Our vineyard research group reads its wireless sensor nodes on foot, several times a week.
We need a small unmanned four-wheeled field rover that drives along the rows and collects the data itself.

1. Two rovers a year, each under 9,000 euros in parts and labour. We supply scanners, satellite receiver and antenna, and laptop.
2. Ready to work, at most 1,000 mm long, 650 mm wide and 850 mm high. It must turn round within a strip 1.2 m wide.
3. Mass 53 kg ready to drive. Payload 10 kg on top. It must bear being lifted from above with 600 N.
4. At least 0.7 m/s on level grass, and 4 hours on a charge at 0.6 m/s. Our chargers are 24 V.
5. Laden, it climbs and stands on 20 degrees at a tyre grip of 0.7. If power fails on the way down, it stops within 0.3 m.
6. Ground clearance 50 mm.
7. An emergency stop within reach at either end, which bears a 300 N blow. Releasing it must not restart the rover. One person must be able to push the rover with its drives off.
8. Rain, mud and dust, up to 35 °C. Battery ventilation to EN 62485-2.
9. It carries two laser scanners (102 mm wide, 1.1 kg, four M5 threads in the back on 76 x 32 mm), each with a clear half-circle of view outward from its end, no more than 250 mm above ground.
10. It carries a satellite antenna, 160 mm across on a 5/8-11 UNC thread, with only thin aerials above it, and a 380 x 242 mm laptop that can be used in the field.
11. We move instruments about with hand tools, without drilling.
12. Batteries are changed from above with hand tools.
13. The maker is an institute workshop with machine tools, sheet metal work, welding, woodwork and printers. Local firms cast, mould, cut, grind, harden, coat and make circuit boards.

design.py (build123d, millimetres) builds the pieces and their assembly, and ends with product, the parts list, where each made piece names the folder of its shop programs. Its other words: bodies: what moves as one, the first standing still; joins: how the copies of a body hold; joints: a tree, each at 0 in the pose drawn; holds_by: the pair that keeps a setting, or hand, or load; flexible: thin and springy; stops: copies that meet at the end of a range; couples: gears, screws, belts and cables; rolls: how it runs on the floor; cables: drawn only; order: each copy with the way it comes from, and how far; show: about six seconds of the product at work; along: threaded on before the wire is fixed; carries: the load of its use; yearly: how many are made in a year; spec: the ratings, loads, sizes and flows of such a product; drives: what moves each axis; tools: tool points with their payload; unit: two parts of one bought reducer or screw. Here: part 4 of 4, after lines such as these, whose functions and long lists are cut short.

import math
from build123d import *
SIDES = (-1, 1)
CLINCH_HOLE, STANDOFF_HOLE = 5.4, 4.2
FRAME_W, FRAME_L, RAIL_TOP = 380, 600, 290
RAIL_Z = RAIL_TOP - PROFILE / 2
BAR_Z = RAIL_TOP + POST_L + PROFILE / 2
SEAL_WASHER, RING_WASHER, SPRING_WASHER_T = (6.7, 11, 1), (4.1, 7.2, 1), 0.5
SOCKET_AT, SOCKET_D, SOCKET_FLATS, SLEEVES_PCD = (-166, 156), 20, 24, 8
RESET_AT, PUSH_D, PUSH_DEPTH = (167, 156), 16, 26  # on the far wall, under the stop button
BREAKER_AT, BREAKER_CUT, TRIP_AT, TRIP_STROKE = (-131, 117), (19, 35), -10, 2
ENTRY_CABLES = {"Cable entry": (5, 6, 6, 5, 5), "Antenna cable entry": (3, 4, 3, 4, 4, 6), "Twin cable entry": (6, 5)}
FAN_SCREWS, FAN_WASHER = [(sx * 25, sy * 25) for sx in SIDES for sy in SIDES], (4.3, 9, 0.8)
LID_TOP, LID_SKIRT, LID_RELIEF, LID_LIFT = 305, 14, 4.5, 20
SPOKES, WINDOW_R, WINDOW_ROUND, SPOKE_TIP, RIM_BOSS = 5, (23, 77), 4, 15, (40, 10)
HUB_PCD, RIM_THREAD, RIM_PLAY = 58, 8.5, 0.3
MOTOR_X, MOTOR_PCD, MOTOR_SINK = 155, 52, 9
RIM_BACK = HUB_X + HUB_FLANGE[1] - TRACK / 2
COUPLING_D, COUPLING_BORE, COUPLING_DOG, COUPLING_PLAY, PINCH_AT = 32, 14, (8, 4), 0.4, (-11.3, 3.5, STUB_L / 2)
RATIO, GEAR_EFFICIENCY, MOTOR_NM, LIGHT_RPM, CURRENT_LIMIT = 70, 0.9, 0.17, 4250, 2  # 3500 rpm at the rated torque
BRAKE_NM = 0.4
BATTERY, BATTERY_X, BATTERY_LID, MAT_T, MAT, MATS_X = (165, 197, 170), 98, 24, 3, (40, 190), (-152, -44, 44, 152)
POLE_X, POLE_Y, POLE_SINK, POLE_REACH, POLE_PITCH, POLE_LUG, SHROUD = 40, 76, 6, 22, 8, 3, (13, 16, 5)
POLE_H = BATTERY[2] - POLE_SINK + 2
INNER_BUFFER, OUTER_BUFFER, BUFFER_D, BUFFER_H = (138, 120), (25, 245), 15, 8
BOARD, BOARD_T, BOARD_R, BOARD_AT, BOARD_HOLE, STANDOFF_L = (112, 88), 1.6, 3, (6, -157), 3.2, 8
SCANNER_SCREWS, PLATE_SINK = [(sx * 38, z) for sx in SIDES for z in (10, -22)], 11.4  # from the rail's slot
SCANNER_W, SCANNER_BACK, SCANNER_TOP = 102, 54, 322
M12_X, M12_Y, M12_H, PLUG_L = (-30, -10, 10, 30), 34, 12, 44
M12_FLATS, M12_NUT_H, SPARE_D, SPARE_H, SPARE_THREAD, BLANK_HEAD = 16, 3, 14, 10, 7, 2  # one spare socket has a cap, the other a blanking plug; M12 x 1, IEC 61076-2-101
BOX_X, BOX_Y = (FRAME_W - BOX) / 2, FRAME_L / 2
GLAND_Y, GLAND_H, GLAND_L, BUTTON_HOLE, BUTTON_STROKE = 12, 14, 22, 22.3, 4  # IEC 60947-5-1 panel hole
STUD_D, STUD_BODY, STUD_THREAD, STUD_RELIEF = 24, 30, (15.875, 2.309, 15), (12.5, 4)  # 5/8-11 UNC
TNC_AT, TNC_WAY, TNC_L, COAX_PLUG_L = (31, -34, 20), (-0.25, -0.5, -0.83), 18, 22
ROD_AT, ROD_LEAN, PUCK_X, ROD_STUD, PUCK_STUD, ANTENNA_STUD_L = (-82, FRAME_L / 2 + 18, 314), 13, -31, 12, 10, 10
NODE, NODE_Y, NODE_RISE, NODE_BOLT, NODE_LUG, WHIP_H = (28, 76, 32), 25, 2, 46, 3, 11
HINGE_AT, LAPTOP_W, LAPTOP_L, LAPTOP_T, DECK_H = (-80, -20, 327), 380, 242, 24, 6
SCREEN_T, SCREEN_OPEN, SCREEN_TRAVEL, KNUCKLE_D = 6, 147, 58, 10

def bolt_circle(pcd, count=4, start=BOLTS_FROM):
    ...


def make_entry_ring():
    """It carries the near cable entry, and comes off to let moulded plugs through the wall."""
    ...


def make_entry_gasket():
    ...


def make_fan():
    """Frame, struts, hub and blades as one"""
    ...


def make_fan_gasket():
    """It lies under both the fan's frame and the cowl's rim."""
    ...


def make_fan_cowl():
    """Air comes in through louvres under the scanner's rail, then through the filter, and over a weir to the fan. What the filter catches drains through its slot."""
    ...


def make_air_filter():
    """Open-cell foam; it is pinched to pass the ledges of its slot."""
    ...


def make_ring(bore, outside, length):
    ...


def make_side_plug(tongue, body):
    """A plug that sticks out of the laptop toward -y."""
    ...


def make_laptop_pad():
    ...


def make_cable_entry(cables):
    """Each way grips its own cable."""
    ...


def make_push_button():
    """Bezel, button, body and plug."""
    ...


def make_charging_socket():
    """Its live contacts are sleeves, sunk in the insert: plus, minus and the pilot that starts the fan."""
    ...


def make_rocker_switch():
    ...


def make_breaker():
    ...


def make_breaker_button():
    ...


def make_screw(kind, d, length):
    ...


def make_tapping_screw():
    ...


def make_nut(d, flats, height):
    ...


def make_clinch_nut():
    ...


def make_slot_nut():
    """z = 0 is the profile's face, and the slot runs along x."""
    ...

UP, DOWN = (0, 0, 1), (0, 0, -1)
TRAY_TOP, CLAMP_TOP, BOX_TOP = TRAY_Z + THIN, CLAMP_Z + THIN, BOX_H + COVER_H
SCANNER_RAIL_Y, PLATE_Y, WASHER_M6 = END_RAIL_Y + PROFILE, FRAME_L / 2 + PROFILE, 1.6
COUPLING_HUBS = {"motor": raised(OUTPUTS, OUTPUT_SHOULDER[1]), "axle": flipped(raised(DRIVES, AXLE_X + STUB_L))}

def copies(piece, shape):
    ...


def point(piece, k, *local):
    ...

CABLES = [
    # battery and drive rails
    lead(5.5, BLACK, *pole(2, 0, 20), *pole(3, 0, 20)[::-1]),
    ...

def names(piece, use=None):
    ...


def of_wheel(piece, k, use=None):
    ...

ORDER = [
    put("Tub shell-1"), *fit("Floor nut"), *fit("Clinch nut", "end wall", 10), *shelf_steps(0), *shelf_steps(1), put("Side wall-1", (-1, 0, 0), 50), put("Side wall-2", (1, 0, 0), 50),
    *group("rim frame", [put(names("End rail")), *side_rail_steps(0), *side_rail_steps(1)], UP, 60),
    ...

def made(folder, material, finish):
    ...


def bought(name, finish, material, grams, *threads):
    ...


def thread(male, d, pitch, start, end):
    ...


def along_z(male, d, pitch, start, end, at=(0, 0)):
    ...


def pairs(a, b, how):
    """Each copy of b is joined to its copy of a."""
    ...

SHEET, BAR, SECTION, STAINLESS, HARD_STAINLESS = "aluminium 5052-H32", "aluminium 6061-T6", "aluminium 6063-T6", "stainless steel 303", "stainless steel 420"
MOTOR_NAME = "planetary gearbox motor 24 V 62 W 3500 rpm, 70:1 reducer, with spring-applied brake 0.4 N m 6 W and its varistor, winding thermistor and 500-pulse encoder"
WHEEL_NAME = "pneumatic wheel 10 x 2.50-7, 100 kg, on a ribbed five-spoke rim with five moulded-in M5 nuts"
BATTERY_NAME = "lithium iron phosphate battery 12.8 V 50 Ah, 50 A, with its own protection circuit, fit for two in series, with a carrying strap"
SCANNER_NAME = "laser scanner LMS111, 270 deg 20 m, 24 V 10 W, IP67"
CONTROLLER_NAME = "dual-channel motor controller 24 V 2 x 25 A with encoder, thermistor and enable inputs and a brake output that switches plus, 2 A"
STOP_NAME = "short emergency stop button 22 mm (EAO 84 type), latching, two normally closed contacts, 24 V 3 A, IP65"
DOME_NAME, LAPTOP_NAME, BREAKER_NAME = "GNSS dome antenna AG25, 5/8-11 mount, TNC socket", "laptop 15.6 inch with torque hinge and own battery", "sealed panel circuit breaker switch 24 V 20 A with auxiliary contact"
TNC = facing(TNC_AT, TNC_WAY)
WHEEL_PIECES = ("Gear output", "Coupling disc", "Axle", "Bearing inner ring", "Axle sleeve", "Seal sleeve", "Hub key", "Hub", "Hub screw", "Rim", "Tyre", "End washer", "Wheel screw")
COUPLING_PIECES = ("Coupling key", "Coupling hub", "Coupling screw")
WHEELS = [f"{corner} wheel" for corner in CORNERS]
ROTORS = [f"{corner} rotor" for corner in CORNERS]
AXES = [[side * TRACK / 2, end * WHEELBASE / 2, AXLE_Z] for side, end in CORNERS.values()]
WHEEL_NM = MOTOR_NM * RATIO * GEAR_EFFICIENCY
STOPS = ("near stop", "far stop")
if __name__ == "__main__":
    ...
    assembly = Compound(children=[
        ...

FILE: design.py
        *copies("Serial adapter", make_side_plug(4.5, (26, 28, 12))),  # Serial adapter
        *copies("Network plug", make_side_plug(8, (14, 18, 11))),  # Network plug
        *copies("Laptop pad", make_laptop_pad()),  # Laptop pad
        *copies("Entry gasket", make_entry_gasket()),  # Entry gasket
        *copies("Entry ring", make_entry_ring()),  # Entry ring
        *copies("Cable entry", make_cable_entry(ENTRY_CABLES["Cable entry"])),  # Cable entry
        *copies("Antenna cable entry", make_cable_entry(ENTRY_CABLES["Antenna cable entry"])),  # Antenna cable entry
        *copies("Twin cable entry", make_cable_entry(ENTRY_CABLES["Twin cable entry"])),  # Twin cable entry
        *copies("Fan gasket", make_fan_gasket()),  # Fan gasket
        *copies("Fan", make_fan()),  # Fan
        *copies("Fan cowl", make_fan_cowl()),  # Fan cowl
        *copies("Air filter", make_air_filter()),  # Air filter
        *copies("Reset button", make_push_button()),  # Reset button
        *copies("Release button", make_push_button()),  # Release button
        *copies("Reset nut", make_nut(PUSH_D, 19, 3)),  # Reset nut
        *copies("Release nut", make_nut(PUSH_D, 19, 3)),  # Release nut
        *copies("Charging socket", make_charging_socket()),  # Charging socket
        *copies("Socket nut", make_nut(SOCKET_D, 23, 4)),  # Socket nut
        *copies("Rocker switch", make_rocker_switch()),  # Rocker switch
        *copies("Breaker", make_breaker()),  # Breaker
        *copies("Breaker button", make_breaker_button()),  # Breaker button
        *copies("Slot nut", make_slot_nut()),  # Slot nut
        *copies("Washer M6", make_ring(6.4, 12, WASHER_M6)),  # Washer M6
        *copies("Sealing washer", make_ring(*SEAL_WASHER)),  # Sealing washer
        *copies("Ring washer", make_ring(*RING_WASHER)),  # Ring washer
        *copies("Fan washer", make_ring(*FAN_WASHER)),  # Fan washer
        *copies("Pole washer", make_ring(6.4, 12, SPRING_WASHER_T)),  # Pole washer
        *copies("Clinch nut", make_clinch_nut()),  # Clinch nut
        *copies("Standoff", make_ring(3, STANDOFF_HOLE, STANDOFF_L)),  # Standoff
        *copies("Profile screw", make_screw("button", 8, 20)),  # Profile screw
        *copies("Button screw M6x10", make_screw("button", 6, 10)),  # Button screw M6x10
        *copies("Button screw M6x12", make_screw("button", 6, 12)),  # Button screw M6x12
        *copies("Button screw M6x14", make_screw("button", 6, 14)),  # Button screw M6x14

        *copies("Button screw M6x16", make_screw("button", 6, 16)),  # Button screw M6x16
        *copies("Button screw M4x12", make_screw("button", 4, 12)),  # Button screw M4x12
        *copies("Fan screw", make_screw("cap", 4, 35)),  # Fan screw
        *copies("Lid screw", make_screw("button", 6, 25)),  # Lid screw
        *copies("Scanner rail screw", make_screw("cap", 6, 30)),  # Scanner rail screw
        *copies("Scanner screw", make_screw("sunk", 5, 12)),  # Scanner screw
        *copies("Flange screw", make_screw("cap", 6, 25)),  # Flange screw
        *copies("Motor screw", make_screw("cap", 5, 16)),  # Motor screw
        *copies("Hub screw", make_screw("cap", 5, 12)),  # Hub screw
        *copies("Wheel screw", make_screw("sunk", 6, 16)),  # Wheel screw
        *copies("Unit screw", make_screw("button", 4, 8)),  # Unit screw
        *copies("Tray screw", make_screw("button", 4, 6)),  # Tray screw
        *copies("Board screw", make_screw("button", 3, 6)),  # Board screw
        *copies("Cover screw", make_tapping_screw()),  # Cover screw
    ])

product = {
    "name": "Skid-steer field research rover",
    "yearly": 2,
    "pieces": {
        "Tub shell": made("tub_shell", SHEET, "#8f9288 aluminium"),
        "Side wall": made("side_wall", SHEET, "#8f9288 aluminium"),
        "Bulkhead": made("bulkhead", SHEET, "aluminium"),
        "Tray bracket": made("tray_bracket", SHEET, "aluminium"),
        "End rail": made("end_rail", SECTION, "aluminium"),
        "Side rail": made("side_rail", SECTION, "aluminium"),
        "Post": made("post", SECTION, "aluminium"),
        "Top bar": made("top_bar", SECTION, "aluminium"),
        "Bar stop": made("bar_stop", SHEET, "aluminium"),
        "Frame shim": made("frame_shim", SHEET, "aluminium"),
        "Scanner rail": made("scanner_rail", SECTION, "aluminium"),
        "Scanner plate": made("scanner_plate", BAR, "#27407a paint"),
        "Lid": made("lid", SHEET, "#26242a paint"),
        "Lid gasket": made("lid_gasket", "foam", "black foam"),
        "Lid spacer": made("lid_spacer", BAR, "aluminium"),
        "Battery mat": made("battery_mat", "rubber EPDM", "black rubber"),
        "Bay pad": made("bay_pad", "PET", "white plastic"),
        "Battery pillar": made("battery_pillar", SECTION, "aluminium"),
        "Battery clamp": made("battery_clamp", SHEET, "aluminium"),
        "Clamp pad": made("clamp_pad", "foam", "black foam"),
        "Power tray": made("power_tray", SHEET, "aluminium"),
        "Computer tray": made("computer_tray", SHEET, "aluminium"),
        "Distribution board": made("distribution_board", "FR4", "green plastic"),
        "Motor mount": made("motor_mount", BAR, "aluminium"),
        "Axle": made("axle", STAINLESS, "stainless steel"),
        "Bearing housing": made("bearing_housing", BAR, "aluminium"),
        "Axle sleeve": made("axle_sleeve", STAINLESS, "stainless steel"),
        "Seal sleeve": made("seal_sleeve", HARD_STAINLESS, "stainless steel"),
        "Outer spacer": made("outer_spacer", BAR, "aluminium"),
        "Hub": made("hub", BAR, "aluminium"),
        "End washer": made("end_washer", STAINLESS, "stainless steel"),
        "Stop box": made("stop_box", "PA12", "#c4c6c4 paint"),
        "Stop cover": made("stop_cover", "PA12", "#c4c6c4 paint"),
        "Stop gasket": made("stop_gasket", "foam", "black foam"),
        "Entry ring": made("entry_ring", SHEET, "#8f9288 aluminium"),
        "Entry gasket": made("entry_gasket", "rubber EPDM", "black rubber"),
        "Fan gasket": made("fan_gasket", "rubber EPDM", "black rubber"),
        "Fan cowl": made("fan_cowl", "PA12", "#8f9288 paint"),
        "Air filter": made("air_filter", "foam", "black foam"),
        "Antenna stud": made("antenna_stud", BAR, "black paint"),
        "Antenna bracket": made("antenna_bracket", SHEET, "aluminium"),
        "Rim": bought(WHEEL_NAME, "#8a8682 plastic", "PA6-GF30", 520, *[along_z(False, 5, 0.8, RIM_BACK, RIM_BACK + RIM_THREAD, at) for at in bolt_circle(HUB_PCD, SPOKES, 0)]),
        "Tyre": bought(WHEEL_NAME, "black rubber", "rubber NR", 500),
        "Gear case": bought(MOTOR_NAME, "steel", "steel", 450, *[along_z(False, 5, 0.8, 0, -12, at) for at in bolt_circle(MOTOR_PCD, 4, 0)]),
        "Gear output": bought(MOTOR_NAME, "steel", "steel", 290),
        "Motor stator": bought(MOTOR_NAME, "black paint", "steel", 480),
        "Motor rotor": bought(MOTOR_NAME, "copper", "steel", 255),
        "Motor brake": bought(MOTOR_NAME, "zinc steel", "steel", 130),
        "Encoder": bought(MOTOR_NAME, "black plastic", "PBT-GF30", 15),
        "Coupling hub": bought("clamp hub of an Oldham coupling 32, 30 N m, bore 14 with keyway", "blackened steel", "steel C45", 65,
                               thread(False, 4, 0.7, (PINCH_AT[0], -0.5, PINCH_AT[2]), (PINCH_AT[0], -10.5, PINCH_AT[2]))),
        "Coupling disc": bought("bronze disc of an Oldham coupling 32, 30 N m, for 0.3 mm of offset", "bronze", "phosphor bronze", 29),
        "Coupling key": bought("parallel key DIN 6885 B 5 x 5 x 14", "steel", "steel C45", 2.7),
        "Hub key": bought("parallel key DIN 6885 B 5 x 5 x 16", "steel", "steel C45", 3.1),
        "Flange O-ring": {"bought": "ORING 70x2"},
        "Bearing outer ring": {"bought": "BEARING 6002"},
        "Bearing inner ring": {"bought": "BEARING 6002"},
        "Circlip": {**bought("internal circlip DIN 472 32 x 1.2", "blackened steel", "spring steel", 2.3), "flexible": True},
        "Lip seal": bought("double-lip shaft seal 20 x 35 x 6 with a stainless spring", "black rubber", "rubber NBR", 6),
        "Battery": bought(BATTERY_NAME, "#3a3c40 plastic", "ABS", 6500, *[along_z(False, 6, 1, POLE_H, POLE_H - 12, (BATTERY_X - POLE_X, s * POLE_Y)) for s in SIDES]),
        "Battery strap": bought(BATTERY_NAME, "#c8742a fabric", "fabric", 8),
        "Pole cap": bought("push-on insulating cap 16", "black rubber", "rubber EPDM", 1),
        "Floor nut": bought("blind clinch nut M6 with a closed end", "stainless steel", "stainless steel 303", 5, along_z(False, 6, 1, -1.4, 9.5)),
        "Drain valve": bought("snap-in duckbill drain valve for a 10 mm hole", "black rubber", "rubber EPDM", 1),
        "Cable duct": bought("self-adhesive cable duct 30 x 30 with cover", "grey plastic", "PVC", 35),
        "Cable tie": {**bought("cable tie 4.8 x 200", "black plastic", "PA6", 1), "flexible": True},
        "Pole terminal": bought("insulated battery terminal, three ways, 100 A", "black plastic", "brass", 35),
        "Rubber mount": bought("rubber mount 15 x 8 with steel M4 stud and M4 socket", "black rubber", "steel", 5, along_z(True, 4, 0.7, 0, -6), along_z(False, 4, 0.7, BUFFER_H, BUFFER_H - 5)),
        "Tray grommet": bought("open grommet 26 x 20", "black rubber", "rubber EPDM", 2),
        "Controller sink": bought(CONTROLLER_NAME, "aluminium", "aluminium", 65),
        "Controller board": bought(CONTROLLER_NAME, "#1f6b3a plastic", "FR4", 45),
        "Contactor": bought("DC contactor 60 A, normally open, coil 24 V 4 W", "black plastic", "PBT-GF30", 110),
        "Main fuse": bought("fuse block 32 V with three fuses, 40 A, 15 A and 10 A", "#b8323c plastic", "PA6-GF30", 70),
        "Branch fuse": bought("fuse holder 32 V with two mini blade fuses, 2 A each", "black plastic", "PA6-GF30", 15),
        "Battery guard": bought("potted low-voltage disconnect 24 V 20 A, off after 30 s under 24 V, on again over 26 V", "#2c4a7c plastic", "PBT-GF30", 40),
        "Converter 12 V": bought("DC-DC converter 24 V to 12 V 6 A", "aluminium", "aluminium", 110),
        "Converter 5 V": bought("DC-DC converter 24 V to 5 V 3 A", "black plastic", "ABS", 25),
        "Computer": bought("fanless embedded computer 3.3 GHz 4 GB, 12 V 45 W", "#44484e paint", "aluminium", 950),
        "Network switch": bought("Ethernet switch, 5 V 3 W", "#2c4a7c paint", "steel", 160),
        "Receiver": bought("RTK GNSS receiver with correction radio, 12 V 4 W", "#d2b228 paint", "aluminium", 220),
        "Inertial unit": bought("inertial unit VN-100 in a sealed case, 5 V 0.2 W", "black paint", "aluminium", 35),
        "Scanner housing": bought(SCANNER_NAME, "#c9cac4 paint", "aluminium", 780, *[thread(False, 5, 0.8, (x, SCANNER_BACK, RAIL_Z + z - SCANNER_TOP), (x, SCANNER_BACK - 8, RAIL_Z + z - SCANNER_TOP)) for x, z in SCANNER_SCREWS]),
        "Scanner base": bought(SCANNER_NAME, "#2a2a2e paint", "aluminium", 200, *[along_z(True, 12, 1, M12_NUT_H, M12_H, (x, M12_Y)) for x in M12_X[::3] + M12_X[2:3]],
                               along_z(False, 12, 1, SPARE_H, SPARE_H - SPARE_THREAD, (M12_X[1], M12_Y))),
        "Scanner hood": bought(SCANNER_NAME, "#15121a plastic", "PC", 120),
        "Ethernet plug": bought("M12 plug, D-coded, Ethernet", "#5f8f74 plastic", "TPU", 18, along_z(False, 12, 1, 0, 8)),
        "Power plug": bought("M12 plug, A-coded, 24 V 4 A", "black plastic", "TPU", 18, along_z(False, 12, 1, 0, 8)),
        "Blanking plug": bought("M12 blanking plug with its seal, IP67", "black plastic", "PA6", 1, along_z(True, 12, 1, 0, 1 - SPARE_THREAD)),
        "Socket cap": bought("M12 screw cap with its seal, IP67", "nickel", "brass", 6, along_z(False, 12, 1, 0, 7)),
        "Stop switch": bought(STOP_NAME, "#d9c060 plastic", "PA6-GF30", 22, along_z(True, 22, 1, 0, -12)),
        "Stop button": bought(STOP_NAME, "#c8222e plastic", "PA6-GF30", 10),
        "Stop nut": bought("ring nut M22 x 1", "black plastic", "PA6-GF30", 2, along_z(False, 22, 1, 0, 4)),
        "Gland": bought("cable gland M12 x 1.5 with its seal, polyamide, IP68", "#c4c6c4 plastic", "PA6", 4, along_z(True, 12, 1.5, 0, -8)),
        "Gland nut": bought("locknut M12 x 1.5, polyamide", "#c4c6c4 plastic", "PA6", 1, along_z(False, 12, 1.5, 0, 4)),
        "Dome base": bought(DOME_NAME, "#9a9ca0 plastic", "ASA", 380, along_z(False, *STUD_THREAD[:2], 0, 18), thread(True, 11.1, 0.907, (TNC * Pos(0, 0, 7)).position, (TNC * Pos(0, 0, TNC_L)).position)),
        "Dome cap": bought(DOME_NAME, "white plastic", "ASA", 150),
        "Coax plug": bought("TNC plug with boot", "#c8b04a plastic", "brass", 12, along_z(False, 11.1, 0.907, 0, 8)),
        "Rod antenna": bought("UHF rod antenna with M12 stud", "#1c1c1e plastic", "ASA", 170, along_z(True, ROD_STUD, 1, 0, -ANTENNA_STUD_L)),
        "Puck antenna": bought("WLAN puck antenna with M10 stud", "white plastic", "ASA", 20, along_z(True, PUCK_STUD, 1, 0, -ANTENNA_STUD_L)),
        "Rod nut": bought("panel nut M12 x 1", "nickel", "brass", 3, along_z(False, ROD_STUD, 1, 0, 4)),
        "Puck nut": bought("panel nut M10 x 1", "nickel", "brass", 2, along_z(False, PUCK_STUD, 1, 0, 4)),
        "Radio node": bought("IEEE 802.15.4 radio node, 5 V 0.5 W", "#1c1c1e plastic", "ASA", 90, thread(False, 5, 0.8, (NODE[0], 0, WHIP_H), (NODE[0] - 7, 0, WHIP_H))),
        "Whip antenna": bought("whip antenna with M5 stud", "blackened steel", "stainless spring steel 301", 9, thread(True, 5, 0.8, (0, 0, 0), (-6, 0, 0))),
        "Laptop base": bought(LAPTOP_NAME, "#cfd0d4 plastic", "PC-ABS", 1500),
        "Laptop keys": bought(LAPTOP_NAME, "#55565c plastic", "ABS", 120),
        "Laptop screen": bought(LAPTOP_NAME, "#cfd0d4 plastic", "PC-ABS", 350),
        "Laptop panel": bought(LAPTOP_NAME, "#5a5660 plastic", "glass", 330),
        "Serial adapter": bought("USB serial adapter plug", "#d8d8dc plastic", "ABS", 12),
        "Network plug": bought("RJ45 plug with boot", "#c9c59a plastic", "PC", 3),
        "Laptop pad": bought("self-adhesive hook-and-loop pad 30 x 30", "black plastic", "PA6", 2),
        "Cable entry": bought("split cable entry grommet 44, five ways for 5 and 6 mm", "black rubber", "rubber EPDM", 25),
        "Antenna cable entry": bought("split cable entry grommet 44, six ways for 3 to 6 mm", "black rubber", "rubber EPDM", 25),
        "Twin cable entry": bought("split cable entry grommet 44, two ways", "black rubber", "rubber EPDM", 26),
        "Fan": bought("fan 60 x 25, 24 V 3 W, 40 m3/h, brushless, IP68", "black plastic", "PBT-GF30", 60),
        "Reset button": bought("sealed push button 16 mm with a ring lamp, 24 V 2 A", "stainless steel", "stainless steel 304", 14, along_z(True, PUSH_D, 1, 0, -14)),
        "Release button": bought("sealed push button 16 mm, not latching, one normally open and one normally closed contact, 24 V 3 A", "stainless steel", "stainless steel 304", 14,
                                 along_z(True, PUSH_D, 1, 0, -14)),
        **{nut: bought("panel nut M16 x 1", "nickel", "brass", 3, along_z(False, PUSH_D, 1, 0, 3)) for nut in ("Reset nut", "Release nut")},
        "Charging socket": bought("sealed round panel socket M20, 3 touch-proof sleeves, 24 V 16 A", "nickel", "zinc", 25, along_z(True, SOCKET_D, 1, 0, -14)),
        "Socket nut": bought("panel nut M20 x 1", "nickel", "brass", 5, along_z(False, SOCKET_D, 1, 0, 4)),
        "Rocker switch": bought("sealed snap-in rocker switch 22 x 30, 24 V 16 A", "black plastic", "PA6", 14),
        "Breaker": bought(BREAKER_NAME, "black plastic", "PA6", 30),
        "Breaker button": bought(BREAKER_NAME, "#9c2a2a plastic", "PA6", 1),
        "Slot nut": bought("slot nut 8, M6, with a sprung ball", "zinc steel", "steel", 8, along_z(False, 6, 1, -1.2, -7.5)),
        "Washer M6": {"bought": "ISO7089 M6"},
        "Sealing washer": bought("bonded sealing washer M6, 6.7 x 11 x 1", "stainless steel", "stainless steel 304", 0.4),
        "Ring washer": bought("bonded sealing washer M4, 4.1 x 7.2 x 1", "stainless steel", "stainless steel 304", 0.2),
        "Fan washer": {"bought": "ISO7089 M4", "finish": "stainless steel"},
        "Pole washer": {"bought": "DIN137 M6"},
        "Clinch nut": {"bought": "CLINCH M4"},
        "Standoff": {"bought": "STANDOFF M3x8"},
        "Tie rod": {"bought": "ROD M6x200", "finish": "stainless steel"},
        "Clamp nut": {"bought": "ISO7040 M6", "finish": "stainless steel"},
        "Stud bolt": {"bought": "ROD M6x20"},
        "Profile screw": {"bought": "ISO7380 M8x20", "finish": "stainless steel"},
        "Button screw M6x10": {"bought": "ISO7380 M6x10", "finish": "stainless steel"},
        "Button screw M6x12": {"bought": "ISO7380 M6x12", "finish": "stainless steel"},
        "Button screw M6x14": {"bought": "ISO7380 M6x14", "finish": "stainless steel"},
        "Button screw M6x16": {"bought": "ISO7380 M6x16", "finish": "stainless steel"},
        "Button screw M4x12": {"bought": "ISO7380 M4x12", "finish": "stainless steel"},
        "Fan screw": {"bought": "ISO4762 M4x35", "finish": "stainless steel"},
        "Coupling screw": {"bought": "ISO4762 M4x12"},
        "Lid screw": {"bought": "ISO7380 M6x25", "finish": "stainless steel"},
        "Scanner rail screw": {"bought": "ISO4762 M6x30", "finish": "stainless steel"},
        "Scanner screw": {"bought": "ISO10642 M5x12", "finish": "stainless steel"},
        "Flange screw": {"bought": "ISO4762 M6x25", "finish": "stainless steel"},
        "Motor screw": {"bought": "ISO4762 M5x16", "finish": "stainless steel"},
        "Hub screw": {"bought": "ISO4762 M5x12", "finish": "stainless steel"},
        "Wheel screw": {"bought": "ISO10642 M6x16", "finish": "stainless steel"},
        "Unit screw": {"bought": "ISO7380 M4x8", "finish": "stainless steel"},
        "Tray screw": {"bought": "ISO7380 M4x6", "finish": "stainless steel"},
        "Board screw": {"bought": "ISO7380 M3x6", "finish": "stainless steel"},
        "Cover screw": {"bought": "TAPPING 2.9x16"},
    },
    "bodies": {
        "chassis": ["Tub shell-1"],
        **{wheel: [name for piece in WHEEL_PIECES for name in of_wheel(piece, k)] + [name for piece in COUPLING_PIECES for use in COUPLING_HUBS for name in of_wheel(piece, k, use)]
           for k, wheel in enumerate(WHEELS)},
        **{rotor: [f"Motor rotor-{k + 1}"] for k, rotor in enumerate(ROTORS)},
        **{stop: [f"Stop button-{k + 1}"] for k, stop in enumerate(STOPS)},
        "breaker": ["Breaker button-1"],
        "screen": ["Laptop screen-1", "Laptop panel-1"],
    },
    "joins": [
        *[[name, "Tub shell-1", "weld"] for piece in ("Side wall", "Bulkhead", "Tray bracket") for name in names(piece)],  # TIG: watertight along the side walls, stitched inside
        *[[bulkhead, wall, "weld"] for bulkhead in names("Bulkhead") for wall in names("Side wall")],
        *pairs(["Bulkhead-1", "Tray bracket-1", "Bulkhead-2", "Tray bracket-2"], names("Clinch nut", "shelf"), "press"),
        *[[name, f"{plate}-1", "press"] for plate, use in (("Power tray", "power tray"), ("Computer tray", "computer tray"), ("Battery clamp", "clamp")) for name in names("Clinch nut", use)],
        *pairs(["Power tray-1"], names("Standoff"), "press"),
        *pairs(["Tub shell-1"], names("Clinch nut", "end wall") + names("Floor nut"), "press"),
        *pairs(["Power tray-1", "Computer tray-1"], names("Tray grommet"), "snap"),
        ["Cable entry-1", "Entry ring-1", "snap"], *pairs(["Tub shell-1"], ["Antenna cable entry-1", "Twin cable entry-1", "Rocker switch-1", "Breaker-1", *names("Drain valve")], "snap"),
        *pairs(["Lid-1"], ["Lid gasket-1", *names("Lid spacer")], "glue"), *pairs(["Tub shell-1"], names("Battery mat"), "glue"), *pairs(["Battery clamp-1"], names("Clamp pad"), "glue"),
        *pairs(names("Bulkhead"), names("Bay pad"), "glue"), ["Cable duct-1", "Side wall-2", "glue"],
        ["Cable tie-1", "Top bar-1", "tie"], *pairs(names("Pole terminal"), names("Pole cap"), "press"),
        *pairs(["Lid-1"], names("Laptop pad"), "glue"), *pairs(["Laptop base-1"], names("Laptop pad"), "glue"),  # each half of a pad is stuck on, and hooks join the halves
        ["Serial adapter-1", "Laptop base-1", "press"], ["Network plug-1", "Laptop base-1", "press"],  # held by contact springs and a latch, and pulled by hand
        *pairs(names("Bearing housing"), names("Lip seal"), "press"), *pairs(names("Axle"), names("Bearing inner ring"), "press"),
        *pairs(names("Gear output"), names("Coupling hub", "motor"), "clamp"), *pairs(names("Axle"), names("Coupling hub", "axle"), "clamp"),
    ],
    "joints": [
        *[{"name": body, "type": "hinge", "on": "chassis", "moves": body, "at": at, "axis": [1, 0, 0]} for bodies in (WHEELS, ROTORS) for body, at in zip(bodies, AXES)],
        *[{"name": stop, "type": "slide", "on": "chassis", "moves": stop, "at": list(point("Stop button", k, 0, 0, 0)), "axis": list(DOWN), "range": [0, BUTTON_STROKE],
           "holds_by": [f"Stop switch-{k + 1}", f"Stop button-{k + 1}"]} for k, stop in enumerate(STOPS)],
        {"name": "breaker", "type": "slide", "on": "chassis", "moves": "breaker", "at": list(point("Breaker button", 0, 0, TRIP_AT, 0)), "axis": [0, 1, 0], "range": [0, TRIP_STROKE],
         "holds_by": ["Breaker-1", "Breaker button-1"]},
        # The hinge itself shuts fully, but on the deck the dome stops the screen just past upright
        {"name": "screen", "type": "hinge", "on": "chassis", "moves": "screen", "at": list(HINGE_AT), "axis": [0, 1, 0], "range": [0, SCREEN_TRAVEL], "holds_by": ["Laptop base-1", "Laptop screen-1"]},
    ],
    "stops": [
        *[{"joint": stop, "at": at, "between": [f"Stop button-{k + 1}", f"Stop switch-{k + 1}"]} for k, stop in enumerate(STOPS) for at in (0, BUTTON_STROKE)],
        {"joint": "screen", "at": 0, "between": ["Laptop screen-1", "Laptop base-1"]},
    ],
    "couples": [{"follows": rotor, "drive": wheel, "ratio": RATIO, "between": [f"Motor rotor-{k + 1}", f"Gear output-{k + 1}"], "unit": True} for k, (rotor, wheel) in enumerate(zip(ROTORS, WHEELS))],
    "drives": [{"joint": wheel, "by": [f"Motor stator-{k + 1}", f"Motor rotor-{k + 1}"], "rated": round(WHEEL_NM, 1), "peak": round(WHEEL_NM * CURRENT_LIMIT, 1),
                "speed": round(LIGHT_RPM * 6 / RATIO), "brake": True} for k, wheel in enumerate(WHEELS)],
    "rolls": {"along": [0, -1, 0], "wheels": [[wheel, f"Tyre-{k + 1}"] for k, wheel in enumerate(WHEELS)]},
    "tools": [{"on": "Lid-1", "at": [0, 0, LID_TOP], "payload_kg": 10}],
    "carries": [{"on": ["Lid-1"], "newtons": 100}],
    "cables": CABLES,
    "order": ORDER,
    "show": [
        {"move": {"roll": 700}, "seconds": 2},
        {"move": {"roll": -200}, "seconds": 2.5},
        {"move": {"near stop": BUTTON_STROKE}, "seconds": 0.4},
        {"move": {"near stop": 0}, "seconds": 0.4},
        {"move": {"roll": 0}, "seconds": 1},
    ],
    "spec": {"grams": 46600, "volts": 24, "watts": 445, "run_hours": 4,
             "loads": [{"joint": WHEELS[0], "newton_metres": round(max(WHEEL_NM * CURRENT_LIMIT, BRAKE_NM * RATIO), 1)},
                       {"on": "Top bar-1", "newtons": 600, "way": list(UP), "at": [0, -100, BAR_Z]},  # lifted by its bridge
                       {"on": "Stop cover-1", "newtons": 300, "way": list(DOWN), "at": [-BOX_X, -BOX_Y, RAIL_TOP + BOX_TOP]}]},
}
